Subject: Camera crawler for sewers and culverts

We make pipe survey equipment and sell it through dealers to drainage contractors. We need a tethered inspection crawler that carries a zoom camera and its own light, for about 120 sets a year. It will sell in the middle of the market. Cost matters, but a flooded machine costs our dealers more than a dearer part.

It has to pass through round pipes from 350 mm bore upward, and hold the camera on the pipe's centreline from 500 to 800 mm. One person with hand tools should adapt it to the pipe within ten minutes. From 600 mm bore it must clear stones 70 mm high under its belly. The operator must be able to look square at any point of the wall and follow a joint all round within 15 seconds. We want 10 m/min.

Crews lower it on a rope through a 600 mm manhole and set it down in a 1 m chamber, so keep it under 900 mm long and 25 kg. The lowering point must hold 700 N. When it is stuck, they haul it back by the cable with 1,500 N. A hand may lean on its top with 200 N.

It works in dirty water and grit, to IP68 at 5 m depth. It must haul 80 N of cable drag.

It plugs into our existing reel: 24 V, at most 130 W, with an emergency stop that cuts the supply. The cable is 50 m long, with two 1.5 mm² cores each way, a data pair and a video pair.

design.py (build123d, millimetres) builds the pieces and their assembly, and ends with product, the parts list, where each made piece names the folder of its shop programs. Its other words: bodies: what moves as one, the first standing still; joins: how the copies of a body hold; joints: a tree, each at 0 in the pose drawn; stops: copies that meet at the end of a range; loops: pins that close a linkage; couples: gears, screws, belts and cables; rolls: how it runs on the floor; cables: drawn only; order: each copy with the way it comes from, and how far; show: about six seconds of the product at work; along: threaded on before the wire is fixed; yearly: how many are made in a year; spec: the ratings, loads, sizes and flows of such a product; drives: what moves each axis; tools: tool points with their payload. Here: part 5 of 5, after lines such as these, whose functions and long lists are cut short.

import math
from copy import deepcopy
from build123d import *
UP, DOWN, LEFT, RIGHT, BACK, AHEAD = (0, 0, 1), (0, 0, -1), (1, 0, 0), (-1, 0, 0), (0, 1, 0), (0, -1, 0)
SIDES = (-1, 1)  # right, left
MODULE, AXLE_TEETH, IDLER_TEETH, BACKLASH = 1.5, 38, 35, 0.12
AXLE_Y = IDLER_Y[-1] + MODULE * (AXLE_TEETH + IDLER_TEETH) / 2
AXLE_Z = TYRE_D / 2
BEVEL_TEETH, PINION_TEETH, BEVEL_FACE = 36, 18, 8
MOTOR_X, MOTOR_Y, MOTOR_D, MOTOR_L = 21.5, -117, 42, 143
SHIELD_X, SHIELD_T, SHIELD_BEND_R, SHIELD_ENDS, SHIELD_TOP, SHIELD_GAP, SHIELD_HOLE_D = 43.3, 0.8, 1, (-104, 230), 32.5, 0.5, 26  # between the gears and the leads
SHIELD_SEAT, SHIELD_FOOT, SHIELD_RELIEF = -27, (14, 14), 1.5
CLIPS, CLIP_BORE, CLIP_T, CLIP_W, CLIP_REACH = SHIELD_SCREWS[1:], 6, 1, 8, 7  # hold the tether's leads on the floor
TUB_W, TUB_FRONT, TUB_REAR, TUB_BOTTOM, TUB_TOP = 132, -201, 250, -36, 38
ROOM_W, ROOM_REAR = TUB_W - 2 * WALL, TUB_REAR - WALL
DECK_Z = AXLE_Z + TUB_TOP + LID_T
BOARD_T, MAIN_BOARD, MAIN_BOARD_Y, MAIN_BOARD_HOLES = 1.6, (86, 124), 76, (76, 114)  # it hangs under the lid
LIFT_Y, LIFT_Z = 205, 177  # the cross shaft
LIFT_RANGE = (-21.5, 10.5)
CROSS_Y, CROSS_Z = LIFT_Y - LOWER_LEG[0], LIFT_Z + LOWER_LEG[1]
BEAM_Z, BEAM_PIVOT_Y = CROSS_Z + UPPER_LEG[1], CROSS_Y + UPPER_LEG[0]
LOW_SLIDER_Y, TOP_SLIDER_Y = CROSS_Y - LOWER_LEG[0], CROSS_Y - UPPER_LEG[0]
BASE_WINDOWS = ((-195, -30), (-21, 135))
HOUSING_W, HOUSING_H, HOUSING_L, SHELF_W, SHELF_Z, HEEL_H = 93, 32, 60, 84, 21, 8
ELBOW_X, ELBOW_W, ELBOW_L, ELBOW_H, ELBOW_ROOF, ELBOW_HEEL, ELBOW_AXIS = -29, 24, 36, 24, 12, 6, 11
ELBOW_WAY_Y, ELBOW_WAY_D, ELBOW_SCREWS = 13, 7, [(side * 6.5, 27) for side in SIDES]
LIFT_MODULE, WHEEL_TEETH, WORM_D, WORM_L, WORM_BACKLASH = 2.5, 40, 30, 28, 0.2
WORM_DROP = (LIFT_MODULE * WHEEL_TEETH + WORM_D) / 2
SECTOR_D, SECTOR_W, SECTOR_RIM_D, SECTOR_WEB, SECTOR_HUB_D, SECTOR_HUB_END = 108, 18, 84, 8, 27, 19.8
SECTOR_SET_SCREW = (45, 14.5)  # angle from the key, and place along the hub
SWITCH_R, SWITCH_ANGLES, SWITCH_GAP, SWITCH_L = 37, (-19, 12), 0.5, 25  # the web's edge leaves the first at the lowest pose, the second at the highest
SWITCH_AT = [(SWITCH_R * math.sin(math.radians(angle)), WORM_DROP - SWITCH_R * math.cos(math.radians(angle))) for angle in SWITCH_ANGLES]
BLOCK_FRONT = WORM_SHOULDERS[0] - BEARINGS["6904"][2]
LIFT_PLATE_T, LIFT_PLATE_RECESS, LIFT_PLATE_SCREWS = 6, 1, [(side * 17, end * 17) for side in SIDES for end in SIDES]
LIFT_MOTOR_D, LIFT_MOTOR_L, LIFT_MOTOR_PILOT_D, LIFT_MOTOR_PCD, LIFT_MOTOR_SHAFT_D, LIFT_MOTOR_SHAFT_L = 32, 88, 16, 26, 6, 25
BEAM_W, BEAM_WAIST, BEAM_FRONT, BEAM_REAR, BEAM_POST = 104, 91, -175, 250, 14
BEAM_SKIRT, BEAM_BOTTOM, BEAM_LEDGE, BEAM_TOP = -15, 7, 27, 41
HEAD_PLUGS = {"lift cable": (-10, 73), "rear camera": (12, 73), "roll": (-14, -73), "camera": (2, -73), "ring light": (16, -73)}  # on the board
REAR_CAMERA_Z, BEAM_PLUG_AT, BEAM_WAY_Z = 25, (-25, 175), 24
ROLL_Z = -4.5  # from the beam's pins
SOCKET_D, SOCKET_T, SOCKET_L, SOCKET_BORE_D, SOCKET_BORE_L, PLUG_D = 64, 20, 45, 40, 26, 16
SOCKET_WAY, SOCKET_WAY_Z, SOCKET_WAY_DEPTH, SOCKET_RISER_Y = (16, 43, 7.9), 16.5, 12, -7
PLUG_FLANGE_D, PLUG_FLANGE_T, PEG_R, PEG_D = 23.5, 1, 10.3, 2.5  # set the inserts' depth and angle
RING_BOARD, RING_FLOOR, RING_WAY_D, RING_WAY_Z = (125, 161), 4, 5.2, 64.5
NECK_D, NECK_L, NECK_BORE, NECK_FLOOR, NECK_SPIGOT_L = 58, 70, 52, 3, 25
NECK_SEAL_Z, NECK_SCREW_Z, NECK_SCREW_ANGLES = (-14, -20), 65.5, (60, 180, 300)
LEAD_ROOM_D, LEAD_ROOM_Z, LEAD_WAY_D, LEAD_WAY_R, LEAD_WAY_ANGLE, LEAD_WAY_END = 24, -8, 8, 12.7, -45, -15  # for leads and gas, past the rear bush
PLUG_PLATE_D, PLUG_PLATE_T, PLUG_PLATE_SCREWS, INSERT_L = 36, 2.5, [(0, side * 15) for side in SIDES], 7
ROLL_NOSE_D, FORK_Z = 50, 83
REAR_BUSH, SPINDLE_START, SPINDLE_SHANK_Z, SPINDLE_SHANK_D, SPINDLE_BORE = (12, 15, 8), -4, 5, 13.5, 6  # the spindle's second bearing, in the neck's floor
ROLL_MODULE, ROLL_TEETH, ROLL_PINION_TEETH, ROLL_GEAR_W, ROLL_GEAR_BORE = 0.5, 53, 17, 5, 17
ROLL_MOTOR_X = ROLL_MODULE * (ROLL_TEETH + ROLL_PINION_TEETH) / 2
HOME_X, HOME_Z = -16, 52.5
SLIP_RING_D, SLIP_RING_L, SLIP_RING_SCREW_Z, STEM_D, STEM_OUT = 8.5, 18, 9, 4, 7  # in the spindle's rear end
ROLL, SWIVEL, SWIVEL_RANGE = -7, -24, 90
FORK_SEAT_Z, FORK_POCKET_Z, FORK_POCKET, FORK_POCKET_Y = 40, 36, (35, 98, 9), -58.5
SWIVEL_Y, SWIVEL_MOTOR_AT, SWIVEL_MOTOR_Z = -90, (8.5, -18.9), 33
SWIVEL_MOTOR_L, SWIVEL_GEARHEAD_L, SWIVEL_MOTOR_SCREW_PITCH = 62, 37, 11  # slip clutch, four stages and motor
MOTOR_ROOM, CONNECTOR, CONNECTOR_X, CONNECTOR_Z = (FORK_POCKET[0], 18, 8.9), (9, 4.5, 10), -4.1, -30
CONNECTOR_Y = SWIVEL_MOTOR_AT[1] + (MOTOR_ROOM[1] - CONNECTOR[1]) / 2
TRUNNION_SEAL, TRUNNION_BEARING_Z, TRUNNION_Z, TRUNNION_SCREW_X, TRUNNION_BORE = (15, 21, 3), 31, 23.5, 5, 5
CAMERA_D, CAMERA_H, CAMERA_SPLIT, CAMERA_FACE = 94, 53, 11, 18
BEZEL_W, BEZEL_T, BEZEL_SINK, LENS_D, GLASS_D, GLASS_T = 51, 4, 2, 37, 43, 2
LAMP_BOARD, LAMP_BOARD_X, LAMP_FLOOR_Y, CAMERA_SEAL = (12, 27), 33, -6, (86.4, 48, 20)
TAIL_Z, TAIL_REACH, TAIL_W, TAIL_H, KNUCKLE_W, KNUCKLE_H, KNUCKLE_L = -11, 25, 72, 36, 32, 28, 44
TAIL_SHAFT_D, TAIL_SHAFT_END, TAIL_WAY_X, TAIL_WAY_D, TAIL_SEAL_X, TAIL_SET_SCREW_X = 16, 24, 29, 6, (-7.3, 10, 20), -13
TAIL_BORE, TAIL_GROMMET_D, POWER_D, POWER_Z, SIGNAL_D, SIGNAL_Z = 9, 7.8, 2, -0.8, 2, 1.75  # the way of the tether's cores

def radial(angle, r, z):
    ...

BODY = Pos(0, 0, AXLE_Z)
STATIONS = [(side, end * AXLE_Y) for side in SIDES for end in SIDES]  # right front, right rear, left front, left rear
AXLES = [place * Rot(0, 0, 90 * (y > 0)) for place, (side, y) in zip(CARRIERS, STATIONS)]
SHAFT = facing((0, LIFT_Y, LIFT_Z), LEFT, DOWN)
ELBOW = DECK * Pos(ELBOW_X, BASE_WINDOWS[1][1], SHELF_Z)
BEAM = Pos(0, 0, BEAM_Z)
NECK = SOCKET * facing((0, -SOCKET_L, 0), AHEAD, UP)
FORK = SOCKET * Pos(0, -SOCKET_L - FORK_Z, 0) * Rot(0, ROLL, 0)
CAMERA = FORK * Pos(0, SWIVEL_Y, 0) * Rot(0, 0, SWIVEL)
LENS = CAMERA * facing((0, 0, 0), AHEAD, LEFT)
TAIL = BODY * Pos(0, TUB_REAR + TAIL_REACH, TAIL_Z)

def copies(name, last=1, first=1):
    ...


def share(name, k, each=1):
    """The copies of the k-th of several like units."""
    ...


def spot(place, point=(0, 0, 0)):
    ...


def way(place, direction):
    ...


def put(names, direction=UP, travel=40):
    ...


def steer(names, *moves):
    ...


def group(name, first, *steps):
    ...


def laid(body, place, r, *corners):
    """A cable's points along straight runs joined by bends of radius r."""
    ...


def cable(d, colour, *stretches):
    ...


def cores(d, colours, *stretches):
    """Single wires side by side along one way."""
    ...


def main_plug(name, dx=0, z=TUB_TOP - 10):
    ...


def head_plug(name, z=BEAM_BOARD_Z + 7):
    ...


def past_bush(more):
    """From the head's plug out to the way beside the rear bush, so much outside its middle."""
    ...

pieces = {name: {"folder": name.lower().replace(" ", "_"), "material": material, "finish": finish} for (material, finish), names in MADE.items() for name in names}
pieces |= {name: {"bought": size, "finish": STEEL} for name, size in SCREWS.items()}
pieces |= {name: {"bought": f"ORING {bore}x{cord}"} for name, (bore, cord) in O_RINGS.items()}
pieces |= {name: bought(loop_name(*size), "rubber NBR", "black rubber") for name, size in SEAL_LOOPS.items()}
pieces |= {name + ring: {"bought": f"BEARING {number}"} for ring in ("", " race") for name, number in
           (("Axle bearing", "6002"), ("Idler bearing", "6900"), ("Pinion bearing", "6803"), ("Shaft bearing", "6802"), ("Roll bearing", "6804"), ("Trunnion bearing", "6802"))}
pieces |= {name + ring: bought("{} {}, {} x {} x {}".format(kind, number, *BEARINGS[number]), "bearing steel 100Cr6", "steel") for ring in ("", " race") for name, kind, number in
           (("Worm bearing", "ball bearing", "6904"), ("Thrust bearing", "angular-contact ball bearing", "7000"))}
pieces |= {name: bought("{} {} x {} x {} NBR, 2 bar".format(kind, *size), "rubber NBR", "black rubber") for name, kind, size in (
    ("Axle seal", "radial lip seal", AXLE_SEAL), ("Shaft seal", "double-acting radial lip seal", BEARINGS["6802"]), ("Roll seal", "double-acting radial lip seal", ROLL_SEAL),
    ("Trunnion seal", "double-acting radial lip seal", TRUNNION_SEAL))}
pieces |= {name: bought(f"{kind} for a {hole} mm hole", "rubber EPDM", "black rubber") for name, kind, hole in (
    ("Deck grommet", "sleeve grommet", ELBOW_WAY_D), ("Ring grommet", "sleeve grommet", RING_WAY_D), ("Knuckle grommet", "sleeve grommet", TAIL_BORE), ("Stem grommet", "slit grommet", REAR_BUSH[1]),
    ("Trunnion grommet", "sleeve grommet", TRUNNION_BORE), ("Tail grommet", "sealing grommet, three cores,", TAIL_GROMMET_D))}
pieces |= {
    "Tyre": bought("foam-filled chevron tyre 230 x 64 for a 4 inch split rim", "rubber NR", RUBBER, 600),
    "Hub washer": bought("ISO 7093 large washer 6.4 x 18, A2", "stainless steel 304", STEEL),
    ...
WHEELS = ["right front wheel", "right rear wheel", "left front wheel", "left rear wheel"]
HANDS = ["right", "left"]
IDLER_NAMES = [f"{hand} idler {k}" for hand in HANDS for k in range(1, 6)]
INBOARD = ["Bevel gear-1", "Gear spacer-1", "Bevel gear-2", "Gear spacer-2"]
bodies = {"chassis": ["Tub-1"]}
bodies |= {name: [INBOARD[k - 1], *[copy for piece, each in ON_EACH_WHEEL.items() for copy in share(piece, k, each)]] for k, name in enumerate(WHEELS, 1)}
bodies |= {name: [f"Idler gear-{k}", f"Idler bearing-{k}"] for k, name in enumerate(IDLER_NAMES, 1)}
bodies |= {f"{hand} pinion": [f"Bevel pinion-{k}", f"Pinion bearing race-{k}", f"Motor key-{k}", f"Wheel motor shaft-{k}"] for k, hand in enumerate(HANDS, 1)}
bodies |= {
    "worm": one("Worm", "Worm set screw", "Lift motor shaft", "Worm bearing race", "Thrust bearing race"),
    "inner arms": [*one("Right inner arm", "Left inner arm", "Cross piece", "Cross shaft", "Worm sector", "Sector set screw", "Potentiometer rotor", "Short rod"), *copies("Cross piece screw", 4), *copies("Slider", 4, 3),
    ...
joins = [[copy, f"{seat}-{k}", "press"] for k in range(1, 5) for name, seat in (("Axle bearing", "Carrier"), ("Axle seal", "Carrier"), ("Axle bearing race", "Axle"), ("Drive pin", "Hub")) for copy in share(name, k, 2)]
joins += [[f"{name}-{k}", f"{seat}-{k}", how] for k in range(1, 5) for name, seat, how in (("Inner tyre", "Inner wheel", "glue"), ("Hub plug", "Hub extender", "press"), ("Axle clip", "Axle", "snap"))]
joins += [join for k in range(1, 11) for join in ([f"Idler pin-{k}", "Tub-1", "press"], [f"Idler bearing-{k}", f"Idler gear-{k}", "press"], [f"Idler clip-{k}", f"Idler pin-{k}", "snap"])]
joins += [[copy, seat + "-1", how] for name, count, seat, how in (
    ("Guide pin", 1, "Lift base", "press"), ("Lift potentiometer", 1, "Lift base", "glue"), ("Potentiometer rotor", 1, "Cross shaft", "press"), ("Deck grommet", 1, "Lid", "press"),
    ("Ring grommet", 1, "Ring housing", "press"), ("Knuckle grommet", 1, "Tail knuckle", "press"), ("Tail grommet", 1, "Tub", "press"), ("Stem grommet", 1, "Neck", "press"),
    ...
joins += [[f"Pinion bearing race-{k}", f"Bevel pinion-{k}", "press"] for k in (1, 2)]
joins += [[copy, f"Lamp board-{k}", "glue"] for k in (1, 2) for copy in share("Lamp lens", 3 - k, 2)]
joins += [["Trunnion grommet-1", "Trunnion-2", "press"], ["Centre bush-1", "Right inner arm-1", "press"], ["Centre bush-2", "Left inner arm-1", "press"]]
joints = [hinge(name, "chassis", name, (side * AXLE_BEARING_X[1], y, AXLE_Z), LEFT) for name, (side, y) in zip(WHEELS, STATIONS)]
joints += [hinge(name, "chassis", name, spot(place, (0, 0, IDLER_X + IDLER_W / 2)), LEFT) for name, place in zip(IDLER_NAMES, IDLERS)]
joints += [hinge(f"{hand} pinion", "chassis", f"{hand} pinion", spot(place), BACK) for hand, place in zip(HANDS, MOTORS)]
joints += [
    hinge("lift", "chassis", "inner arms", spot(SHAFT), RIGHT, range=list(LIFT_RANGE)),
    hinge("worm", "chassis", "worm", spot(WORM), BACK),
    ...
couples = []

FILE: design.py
for k, (hand, side) in enumerate(zip(HANDS, SIDES)):
    train = [(WHEELS[2 * k], f"Axle gear-{2 * k + 1}", AXLE_TEETH), *[(IDLER_NAMES[n], f"Idler gear-{n + 1}", IDLER_TEETH) for n in range(5 * k, 5 * k + 5)], (WHEELS[2 * k + 1], f"Axle gear-{2 * k + 2}", AXLE_TEETH)]
    couples += [{"follows": b[0], "drive": a[0], "ratio": -a[2] / b[2], "between": [b[1], a[1]]} for a, b in zip(train, train[1:])]
    couples.append({"follows": f"{hand} pinion", "drive": WHEELS[2 * k], "ratio": -side * BEVEL_TEETH / PINION_TEETH, "between": [f"Bevel pinion-{k + 1}", f"Bevel gear-{k + 1}"]})
couples += [
    {"follows": "worm", "drive": "lift", "ratio": WHEEL_TEETH, "between": ["Worm-1", "Worm sector-1"]},
    {"follows": "roll pinion", "drive": "head roll", "ratio": -ROLL_TEETH / ROLL_PINION_TEETH, "between": ["Roll pinion-1", "Roll gear-1"]},
    {"follows": "motor pulley", "drive": "swivel", "between": ["Motor pulley-1", "Swivel pulley-1"], "belt": "Belt-1"},  # the teeth give 40:16; the belt lies on their tips
]

# ---------------------------------------------------------------- order of assembly
order = [{"put": ["Tub-1"]}]
for k, ((side, y), place) in enumerate(zip(STATIONS, AXLES), 1):
    out, inward = (side, 0, 0), (-side, 0, 0)
    order += [
        group(f"axle {k}", f"Carrier-{k}", put([f"Axle bearing-{2 * k}", f"Axle bearing race-{2 * k}"], inward), put(f"Axle-{k}", out, 80), put(f"Bearing spacer-{k}", inward, 50),
              put([f"Axle bearing-{2 * k - 1}", f"Axle bearing race-{2 * k - 1}"], inward), put(f"Axle seal-{2 * k - 1}", out, 45), put(f"Axle seal-{2 * k}", out),
              put(share("Key", k, 2), way(place, LEFT), 30), put(f"Carrier O-ring-{k}", inward)),
        put(f"@axle {k}", out, 45), put(share("Carrier screw", k, 4), out),
        steer(f"Axle gear-{k}", (-side * 27.8, 0, 0), (0, 0, 80))]
for k in range(1, 11):
    side = SIDES[k > 5]
    order += [group(f"pin {k}", f"Idler pin-{k}", put(f"Idler pin O-ring-{k}", (-side, 0, 0))), put(f"@pin {k}", (side, 0, 0)),
              group(f"idler {k}", f"Idler gear-{k}", put([f"Idler bearing-{k}", f"Idler bearing race-{k}"], (-side, 0, 0))), steer(f"@idler {k}", (-side * 13, 0, 0), (0, 0, 80)), put(f"Idler clip-{k}", UP, 60)]
for k, (side, y) in enumerate(STATIONS, 1):
    order += [steer(INBOARD[k - 1], (-side * 14, 0, 0), (0, 0, 80)), *[steer(f"{name}-{k}", (-side * 8, 0, 0), (0, 0, 80)) for name in ("Axle shim", "Axle clip")]]
fork_up, fork_down, lens = way(FORK, UP), way(FORK, DOWN), way(LENS, UP)
order += [
    put("Fill valve-1", BACK), put("Lowering eye-1", BACK), put("Nose plate-1", AHEAD), put(copies("Nose screw", 2), AHEAD),
    *[steer(f"{hand} gear shield-1", (0, 0, 0.2), (-side * 16, 0, 0), (0, 0, 80)) for hand, side in zip(("Right", "Left"), SIDES)], put(copies("Shield screw", 4), UP, 80),
    group("wheel drive", "Motor bracket-1",
          *[step for k in (1, 2) for step in (group(f"motor {k}", [f"Wheel motor-{k}", f"Wheel motor shaft-{k}"], put(f"Motor key-{k}")), put(f"@motor {k}", BACK))],
          put(copies("Motor screw", 8), AHEAD),  # before the pinions, whose teeth overhang their heads
          # Each bearing is pressed onto its pinion by the inner ring, then into the bracket by the outer ring, with a split collar behind the teeth: no force passes the balls.
          *[step for k in (1, 2) for step in (group(f"pinion {k}", f"Bevel pinion-{k}", put([f"Pinion bearing-{k}", f"Pinion bearing race-{k}"], BACK)), put(f"@pinion {k}", AHEAD))]),
    steer("@wheel drive", (0, 12, 0), (0, 0, 90)), put([*copies("Foot screw", 2), *copies("Rib screw", 2)], UP, 80),
    put("Tail seat O-ring-1", BACK), group("tail", "Tail seat-1", put("Tail cover seal-1", LEFT)), put("@tail", BACK), put(copies("Tail screw", 4), BACK, 60), put("Tail knuckle-1", BACK),
    group("tail shaft", "Tail shaft-1", *[put(copy, LEFT) for copy in ("Knuckle O-ring-1", *copies("Tail shaft O-ring", 2))]), put("@tail shaft", RIGHT, 70), put("Tail set screw-1", DOWN),
    # The tether socket is soldered on the bench. A draw wire pulls its leads' bare ends through knuckle and shaft, and they are fed on through the seat while its cover is off.
    put("Knuckle grommet-1", BACK, 45), put("Tether O-ring-1", BACK), put("Tether socket-1", BACK), put(copies("Tether screw", 4), BACK),
    # In the tub the grommet slides over those ends and is pressed home; only then are their contacts crimped and their plugs put on.
    put("Tail grommet-1", AHEAD), put("Tail cover-1", LEFT), put(copies("Tail cover screw", 4), LEFT), put(copies("Cable clip", 2), UP, 80), put(copies("Clip screw", 2), UP, 80),

    group("deck", "Lift base-1", *[put(share("Rail screw", k, 2), (side, 0, 0)) for k, side in enumerate(SIDES, 1)],
          put("Guide pin-1"), put("Socket block O-ring-1"), put("Socket block-1"), put(copies("Socket block screw", 2)), put("Lift socket-1", AHEAD, 15),
          put(["Lift potentiometer-1", "Potentiometer rotor-1"], DOWN), put("Worm sector-1", DOWN),
          group("cross shaft", "Cross shaft-1", put("Sector key-1", DOWN), put("Sector key-2")), put("@cross shaft", LEFT, 110), put("Sector set screw-1", way(SHAFT, radial(SECTOR_SET_SCREW[0], 1, 0)[1])),
          *[step for k, side in enumerate(SIDES, 1) for step in (put([f"Shaft bearing-{k}", f"Shaft bearing race-{k}"], (side, 0, 0)), put(f"Shaft seal-{k}", (side, 0, 0)))],
          put("Base seal-1", DOWN), put("Lid-1", DOWN), put(copies("Deck screw", 2), DOWN), put("Deck grommet-1", DOWN), put(copies("Heat pad", 2), DOWN), put("Main board-1", DOWN), put(copies("Board screw", 4), DOWN),
          group("lift drive", "Worm block-1", put(copies("Block dowel", 2)),
                group("worm", "Worm-1", put(["Worm bearing-1", "Worm bearing race-1"], AHEAD), put(["Thrust bearing-1", "Thrust bearing race-1"], BACK)), put("@worm", AHEAD, 80),
                group("lift motor", "Lift motor plate-1", put(["Lift motor-1", "Lift motor shaft-1"], AHEAD), put(copies("Lift motor screw", 4), BACK)), put("@lift motor", AHEAD),
                put(copies("Lift plate screw", 4), AHEAD), put("Worm set screw-1", UP, 50)),
          put("@lift drive", DOWN), put(copies("Worm block screw", 4), DOWN, 80), put(copies("Limit switch", 2), RIGHT), put(copies("Switch nut", 2), RIGHT)),
    # The deck is wired on the bench. The loops of the wheel motors' and the tether's leads let it stand 100 mm over the tub while they are plugged in, and then fall between the gear shields.
    put("Lid seal-1"), put("@deck", UP, 80), put(copies("Lid screw", 22)), put(copies("Base screw", 2)),
    *[step for k, side in enumerate(SIDES, 1) for step in (put(f"Arm guard-{k}", (side, 0, 0)), put(share("Guard screw", k, 2), (side, 0, 0)))],

    group("beam", "Beam-1", put("Pivot sleeve-1", RIGHT), put("Pivot sleeve-2", LEFT), put("Elbow socket-1", DOWN), put("Elbow nut-1"), put("Rear camera-1", BACK), put("Head board-1"),
          put(copies("Board screw", 8, 5)), put(copies("Corner screw", 4), DOWN),
          group("head socket", "Head socket-1", put("Head key-1", AHEAD), put("Head receptacle-1", AHEAD), put("Socket seal-1", BACK), put("Ring mount seal-1", AHEAD), put("Fill valve-2")),
          put("@head socket", AHEAD), put(copies("Head socket screw", 4), AHEAD, 50), put("Ring housing-1", AHEAD), put(copies("Ring mount screw", 2), AHEAD), put("Ring grommet-1", AHEAD),
          put("Ring board-1", AHEAD), put(copies("Ring lens", 6), AHEAD), put(["Ring inner O-ring-1", "Ring outer O-ring-1"], AHEAD), group("ring face", "Ring face-1", put(copies("Ring window", 6), AHEAD)),
          put("@ring face", AHEAD), put(copies("Ring outer screw", 12), AHEAD), put(copies("Ring inner screw", 6), AHEAD),
          put("Beam seal-1"), put("Beam cover-1"), put(copies("Cover screw", 12))),  # once all five leads are plugged in
    group("right arm", "Right inner arm-1", put("Centre bush-1", RIGHT), put("Centre pin-1", LEFT), put("Cross piece-1", LEFT), put(["Cross piece screw-1", "Cross piece screw-3"], RIGHT),
          put("Short rod-1", LEFT), put("Pivot screw-1", RIGHT), put("Slider-3", LEFT, 110)),
    put("@right arm", RIGHT, 120), put("Pivot cap-1", RIGHT), put("Cap screw-1", RIGHT), put("@beam", LEFT, 170), put("Slider-4", LEFT),
    group("left arm", "Left inner arm-1", put("Centre bush-2", LEFT), put("Centre pin-2", RIGHT)), put("@left arm", LEFT), put("Pivot cap-2", LEFT),
    put(["Cap screw-2", "Pivot screw-2", "Cross piece screw-2", "Cross piece screw-4"], LEFT), put(copies("Long rod", 2), LEFT, 130), put("Slider-1", RIGHT), put("Slider-2", LEFT),

    put("Right outer arm-1", RIGHT), put(["Pivot screw-3", "Pivot screw-5", "Pivot screw-7"], RIGHT), put("Left outer arm-1", LEFT), put(["Pivot screw-4", "Pivot screw-6", "Pivot screw-8"], LEFT),

    group("head", "Fork-1",
          group("swivel motor", "Swivel motor plate-1", put(["Swivel motor-1", "Swivel motor shaft-1"], fork_down), put(copies("Swivel motor screw", 2), fork_up), put("Motor pulley-1", fork_up)),
          put("@swivel motor", fork_up, 85),
          *[step for k, out in enumerate((fork_up, fork_down), 1) for step in (put(f"Trunnion seal-{k}", out), put([f"Trunnion bearing-{k}", f"Trunnion bearing race-{k}"], out))],
          group("camera", "Camera housing-1", put("Zoom module-1", lens, 60), put(copies("Module screw", 2), lens), put(copies("Lamp board", 2), lens), put(copies("Lamp lens", 4), lens),
                put(["Camera seal-1", *copies("Screw O-ring", 4)], lens), put("Camera front-1", lens), put(copies("Lamp window", 4), lens), put("Window O-ring-1", lens), put("Lens window-1", lens),
                put("Bezel-1", lens), put(copies("Bezel screw", 4), lens)),
          put("@camera", AHEAD, 95), put("Stop seal-1", fork_down), put("Stop screw-1", fork_down),
          *[step for k, (out, inward, top) in enumerate(((fork_up, fork_down, "Swivel pulley-1"), (fork_down, fork_up, "Magnet ring-1")), 1) for step in (
              group(f"trunnion {k}", f"Trunnion-{k}", put(f"Trunnion O-ring-{k}", inward)), put(f"@trunnion {k}", out), put(top, out), put(share("Trunnion screw", k, 2), out))],
          put("Trunnion grommet-1", fork_down),
          {"put": ["Belt-1"], "in_place": "wound"},  # an endless belt, looped on while the motor is slid forward
          put(copies("Swivel plate screw", 2), fork_up), put("Swivel sensor-1", fork_down),
          put("Spindle O-ring-1", BACK), put("Spindle-1", BACK), put(copies("Spindle screw", 4), BACK, 100),
          group("roll housing", "Roll housing-1", put(["Roll bearing-1", "Roll bearing race-1"], AHEAD), put("Snap ring-1", AHEAD), put("Roll seal-1", AHEAD), put("Neck O-ring-1", BACK)),
          *[put(copy, BACK, 100) for copy in ("@roll housing", "Clutch plate-1", "Roll gear-1", "Clutch plate-2", "Clutch spring-1", "Spindle nut-1", "Home magnet-1")],
          put(["Slip ring-1", "Slip ring stem-1"], BACK), put("Slip ring screw-1", fork_up), put("Fork connector-1", fork_down),
          *[step for k, out in enumerate((fork_up, fork_down), 1) for step in (put(f"Fork seal-{k}", out), put(f"Fork cover-{k}", out), put(share("Fork cover screw", k, 4), out))],
          group("roll motor", "Roll motor plate-1", put("Pinion bush-1", AHEAD), put(["Roll motor-1", "Roll motor shaft-1"], BACK), put(copies("Roll motor screw", 2), AHEAD),
                put("Roll pinion-1", AHEAD), put("Home sensor-1", BACK)),
          put("@roll motor", BACK, 90), put(copies("Roll plate screw", 2), BACK, 80),
          group("neck", "Neck-1", put("Index pin-1", DOWN), put("Rear bush-1", AHEAD, 80), *[put(copy, BACK) for copy in copies("Head O-ring", 2)]), put("@neck", BACK, 90),
          *[put(f"Neck screw-{k}", way(NECK, radial(angle, 1, 0)[1])) for k, angle in enumerate(NECK_SCREW_ANGLES, 1)], put("Stem grommet-1", BACK),
          # The leads hang out of the spigot, where their pins latch into the plug.
          group("plug", "Plug plate-1", put("Head plug-1", BACK)), put("@plug", BACK), put(copies("Plug plate screw", 2), BACK)),
    put("@head", AHEAD, 60), put("Lock screw-1", DOWN, 25),
]
for k, (side, y) in enumerate(STATIONS, 1):
    out, inward = (side, 0, 0), (-side, 0, 0)
    order += [group(f"hub {k}", f"Hub-{k}", put(share("Drive pin", k, 2), out), group(f"inner wheel {k}", f"Inner wheel-{k}", put(f"Inner tyre-{k}", out)), put(f"@inner wheel {k}", inward),
                    put(share("Inner wheel screw", k, 4), inward)),
              group(f"wheel {k}", f"Hub extender-{k}", put(f"Inner rim-{k}", out, 60), put(f"Tyre-{k}", out, 70), put(f"Outer rim-{k}", out), put(share("Wheel bolt", k, 4), out)),
              put(f"@hub {k}", out, 60), put(f"@wheel {k}", out, 60), put(f"Hub washer-{k}", out, 60), put(f"Axle screw-{k}", out, 60), put(f"Hub plug-{k}", out)]

# ---------------------------------------------------------------- electrics
# 24 V, 8 A fuse: from the battery on the reel, through its emergency stop and the 50 m tether, to Tether socket and the main board. The stop cuts this rail, and so every drive.
# The tether has two cores of 1.5 mm2 each way, 0.58 ohm in all: at 5.4 A 21 V arrive, and the converters and lamp drivers work down to 15 V. The socket's own leads are 1.5 mm2.
# Main board, supply: the controller measures the total current and caps it at 5.4 A, 130 W at the reel, holding back lift and head first.
# Main board, 24 V: three DRV8871 bridges feed the wheel motors (limit 2.1 A each, 12.8 N m) and the lift motor (0.5 A, 45 N m); each motor's cable also holds its encoder's four cores.
# Main board, heat: a wheel's bridge loses 2.5 W at rated torque and 3.9 W at its limit, through filled vias and a gap pad into the lid.
# Main board, relay: it shorts both wheel motors whenever the controller lets go or has no supply, so they brake, and towing can't charge the rail. The self-locking worm holds the lift.
# Main board, 5 V 0.5 A: controller, RS-485, encoders, inclinometer, pressure sensor, lift potentiometer and both limit switches, which stop the lift when they lose the sector or their lead.
# Lift cable (blue), 24 V 1.5 A behind a 2.5 A fuse on the main board, RS-485 and video: Lift socket, Elbow socket, head board.
# Head board, 12 V 2 A (1.2 A at most are drawn): two DRV8871 bridges (roll, swivel; 0.43 A each), zoom module and rear camera; 5 V 0.5 A: controller, pressure sensor, roll encoder, home sensor and, through the slip ring, swivel sensor.
# Head board, two dimmed constant-current drivers: ring light (1 A, 9 W, 1100 lm) and, through the slip ring and Fork connector, the two lamp boards (0.7 A, 4.2 W, 550 lm).
# Body and beam are filled with dry gas to 0.8 bar; the ring light and, through the vented inserts and the spindle's vent, neck, fork and camera share the beam's gas and its sensor.
RISER_Y, LIFT_MOTOR_END = BASE_WINDOWS[1][1] + ELBOW_WAY_Y, LIFT_Y + BLOCK_FRONT - LIFT_PLATE_T - LIFT_MOTOR_L
WORM_Z, PIN_Z, HIGH = LIFT_Z - WORM_DROP - AXLE_Z, LIFT_Z - AXLE_Z, 22
CLIP_X, CLIP_Z = CLIPS[0][0] - CLIP_REACH, SHIELD_SEAT + SHIELD_T + CLIP_T + CLIP_BORE / 2
SWITCH_END, SLIP_RING_END, PLUG_END = -SECTOR_WEB / 2 - SWITCH_GAP - SWITCH_L, FORK_Z - SPINDLE_START - SLIP_RING_L, PLUG_FLANGE_T + INSERT_L - NECK_SPIGOT_L
OVER_RING = -42.8  # the camera's wires, between the magnet ring and the cover
POWER, SENSOR = ("red", "black"), ("red", "yellow", "black")
WITH_ENCODER, TO_CAMERA = (*POWER, "brown", "blue", "green", "white"), (*POWER, "yellow", "white", "blue", "brown")  # the camera's: 12 V, ground, video, zoom, both of the lamps'
cables = [core for d, colours, dz, lane, plug in ((POWER_D, POWER, POWER_Z, 31, "supply"), (SIGNAL_D, ("yellow",), SIGNAL_Z, 36, "signals")) for core in cores(
    d, colours, laid("tail", TAIL, 6.2, (0, KNUCKLE_L - 12, dz), (0, 0, dz), (16, 0, dz)),
    laid("chassis", BODY, 6.2, (20, TUB_REAR + TAIL_REACH, TAIL_Z + dz), (TAIL_WAY_X, TUB_REAR + TAIL_REACH, TAIL_Z + dz), (TAIL_WAY_X, ROOM_REAR - 7, TAIL_Z + dz),
         (CLIP_X, CLIPS[1][1] + 10, CLIP_Z + dz), (CLIP_X, CLIPS[0][1] - 10, CLIP_Z + dz), (lane, 52, CLIP_Z + dz), (lane, 36, CLIP_Z + dz), (lane, 36, 0), main_plug(plug, z=0), main_plug(plug)))]
for plug in ("right motor", "left motor"):
    x, loop = main_plug(plug)[0], AXLE_Y - 50
    cables.append(cable(4, "black rubber", laid("chassis", BODY, 12.2, (x, MOTOR_Y + MOTOR_L, -14), (x, loop, -14), (x, loop, 12), main_plug(plug, z=12), main_plug(plug))))
sensor_leads = [[(-15, LIFT_Y - 12.5, PIN_Z), (-15, LIFT_Y - 19, PIN_Z), (-15, LIFT_Y - 19, HIGH)]]
sensor_leads += [[(SWITCH_END, LIFT_Y + y, WORM_Z + z), (lane, LIFT_Y + y, WORM_Z + z), (lane, AXLE_Y - 20, HIGH)] for (y, z), lane in zip(SWITCH_AT, (-36, -39.5))]
for lead, dx in zip(sensor_leads, (6, 0, -6)):
    cables += cores(0.7, SENSOR, laid("chassis", BODY, 5.2, *lead, main_plug("lift sensors", dx, HIGH), main_plug("lift sensors", dx)))
cables += [
    cable(3.5, "black rubber", laid("chassis", BODY, 11, (0, LIFT_MOTOR_END, WORM_Z), main_plug("lift motor", z=WORM_Z), main_plug("lift motor"))),
    cable(2.5, "blue rubber", laid("chassis", BODY, 7.7, main_plug("lift cable"), main_plug("lift cable", z=16), (ELBOW_X, RISER_Y + 1.5, 16), (ELBOW_X, RISER_Y + 1.5, DECK_Z + SHELF_Z + ELBOW_AXIS - AXLE_Z),
                                  (ELBOW_X, RISER_Y - 6.3, DECK_Z + SHELF_Z + ELBOW_AXIS - AXLE_Z))),
    cable(5, "#1d3f7a rubber", [["chassis", spot(ELBOW, (0, -5, ELBOW_AXIS)), AHEAD], ["inner arms", [-38, CROSS_Y + 22, CROSS_Z - 8], [0, 0.2, 1]],
                                ["beam", spot(BEAM, (BEAM_PLUG_AT[0], BEAM_PLUG_AT[1] - 22, BEAM_BOTTOM - 10)), BACK]]),
    cable(3, "blue rubber", laid("beam", BEAM, 9.2, (*BEAM_PLUG_AT, BEAM_BOTTOM + 11), (*BEAM_PLUG_AT, 35), head_plug("lift cable", 35), head_plug("lift cable"))),
    cable(2.5, "black rubber", laid("beam", BEAM, 8, (0, BEAM_REAR - 28, REAR_CAMERA_Z), (0, BEAM_PLUG_AT[1], REAR_CAMERA_Z), (HEAD_PLUGS["rear camera"][0], 100, 35), head_plug("rear camera", 35), head_plug("rear camera"))),
    *[cable(2, "grey rubber", laid("beam", BEAM, 7.6, head_plug(plug), head_plug(plug, 35), (x, BEAM_FRONT + 32, 35), (x, BEAM_FRONT + 20, BEAM_WAY_Z - 2), (x, BEAM_FRONT - 4.3, BEAM_WAY_Z - 2),
                                   (x, BEAM_FRONT - 4.3, ROLL_Z), (x, BEAM_FRONT - SOCKET_WAY_DEPTH, ROLL_Z))) for plug, x in (("roll", -3.8), ("camera", -1.6))],
    *cores(0.9, POWER, laid("beam", BEAM, 5, head_plug("ring light"), head_plug("ring light", 33), (1, BEAM_FRONT + 30, 33), (1, BEAM_FRONT + 20, BEAM_WAY_Z + 2), (1, BEAM_FRONT + SOCKET_RISER_Y, BEAM_WAY_Z + 2),
                                 (0, BEAM_FRONT + SOCKET_RISER_Y, ROLL_Z + RING_WAY_Z), (0, BEAM_FRONT - SOCKET_L - RING_FLOOR - BOARD_T, ROLL_Z + RING_WAY_Z))),
    cable(2.5, "grey rubber", laid("beam", NECK, 8, (0, 0, PLUG_END), (0, 0, SPINDLE_START - STEM_OUT))),
    *cores(0.6, WITH_ENCODER, laid("beam", NECK, 2.2, *past_bush(-1.3), radial(LEAD_WAY_ANGLE, LEAD_WAY_R - 1.3, 8)[0], (ROLL_MOTOR_X - 3, -5, 8))),
    *cores(0.6, SENSOR, laid("beam", NECK, 2.2, *past_bush(1.3), radial(LEAD_WAY_ANGLE, LEAD_WAY_R + 1.3, 14)[0], (-6, -16, 26), (HOME_X + 2, -4, 42), (HOME_X, 0, 47), (HOME_X, 0, HOME_Z))),
    cable(2, "grey rubber", laid("fork", FORK, 6.2, (-1.5, SLIP_RING_END, 0), (-1.5, CONNECTOR_Y, 0), (-1.5, CONNECTOR_Y, CONNECTOR_Z + CONNECTOR[2]))),
    *cores(0.5, TO_CAMERA, laid("fork", FORK, 2.8, (CONNECTOR_X, CONNECTOR_Y - 1, CONNECTOR_Z), (CONNECTOR_X, CONNECTOR_Y - 1, OVER_RING), (0, SWIVEL_Y, OVER_RING), (0, SWIVEL_Y, -FORK_POCKET_Z)),
          laid("camera", CAMERA, 6, (0, 0, -TRUNNION_Z), (0, 0, -13.5))),
    *cores(0.7, POWER, laid("fork", FORK, 3.8, (CONNECTOR_X + 3, CONNECTOR_Y, CONNECTOR_Z), (CONNECTOR_X + 3, CONNECTOR_Y, CONNECTOR_Z - 5), (*SWIVEL_MOTOR_AT, CONNECTOR_Z - 5),
                            (*SWIVEL_MOTOR_AT, SWIVEL_MOTOR_Z - SWIVEL_MOTOR_L))),
    *cores(0.5, SENSOR, laid("fork", FORK, 3.2, (CONNECTOR_X - 3, CONNECTOR_Y, CONNECTOR_Z), (CONNECTOR_X - 3, CONNECTOR_Y, -38.5), (-13.5, -40, -38.5), (-13.5, SWIVEL_Y - 15, -38.5), (-5, SWIVEL_Y - 15, -38.5))),
    *[core for side in SIDES for core in cores(0.7, POWER, laid("camera", CAMERA, 3.2, (side * 13.5, -4, 0), (side * 20, -4, 0), (side * 24, LAMP_FLOOR_Y - BOARD_T - 1.2, 0), (side * (LAMP_BOARD_X - 2), LAMP_FLOOR_Y - BOARD_T - 1.2, 0)))],
]

product = {
    "name": "Pipe inspection crawler",
    "yearly": 120,
    "pieces": pieces,
    "bodies": bodies,
    "joins": joins,
    "joints": joints,
    # Just past their ranges the lift meets the lift base below and its slots' ends above, and the swivel its stop screw.
    "stops": [{"joint": "tail", "at": end, "between": ["Tail knuckle-1", "Tail seat-1"]} for end in (0, 90)],
    "loops": [{"type": "slot", "between": ["chassis", "outer arms"], "at": [0, LOW_SLIDER_Y, LIFT_Z], "axis": LEFT, "along": BACK},
              {"type": "slot", "between": ["beam", "inner arms"], "at": [0, TOP_SLIDER_Y, BEAM_Z], "axis": LEFT, "along": BACK}],
    "couples": couples,
    "rolls": {"along": AHEAD, "wheels": [[name, f"Tyre-{k}"] for k, name in enumerate(WHEELS, 1)]},
    # A wheel motor's 40 W give 13.6 N m at the axle. The peaks are set by the bridges' current limits (wheels, lift) and by the slip clutches (head).
    "drives": [*[{"joint": WHEELS[2 * k], "by": [f"Wheel motor-{k + 1}", f"Wheel motor shaft-{k + 1}"], "rated": 10.2, "peak": 12.8, "speed": 98} for k in range(2)],
               {"joint": "lift", "by": ["Lift motor-1", "Lift motor shaft-1"], "rated": 30, "peak": 45, "speed": 3},
               {"joint": "head roll", "by": ["Roll motor-1", "Roll motor shaft-1"], "rated": 0.8, "peak": 1.2, "speed": 29},
               {"joint": "swivel", "by": ["Swivel motor-1", "Swivel motor shaft-1"], "rated": 0.4, "peak": 0.5, "speed": 25}],
    "tools": [{"on": "Bezel-1", "at": spot(LENS, (0, 0, CAMERA_FACE + BEZEL_SINK)), "payload_kg": 0}],  # it carries nothing but its own camera
    "cables": cables,
    "order": order,
    "show": [{"move": {"lift": LIFT_RANGE[0], "swivel": -SWIVEL}, "seconds": 1.2}, {"light": True, "seconds": 0.3}, {"move": {"roll": 300}, "seconds": 1.5},
             {"move": {"lift": LIFT_RANGE[1]}, "seconds": 1.5}, {"move": {"swivel": SWIVEL_RANGE - SWIVEL}, "seconds": 1}, {"move": {"head roll": 360}, "seconds": 2, "steady": True},
             {"move": {"lift": 0, "swivel": 0}, "seconds": 1}],
    "spec": {"grams": 20000, "volts": 24, "watts": 130, "ip": 68,
             "loads": [{"on": "Tether socket-1", "newtons": 1500, "way": BACK}, {"on": "Lowering eye-1", "newtons": 700, "way": BACK}, {"on": "Beam cover-1", "newtons": 200, "way": DOWN}]},
}
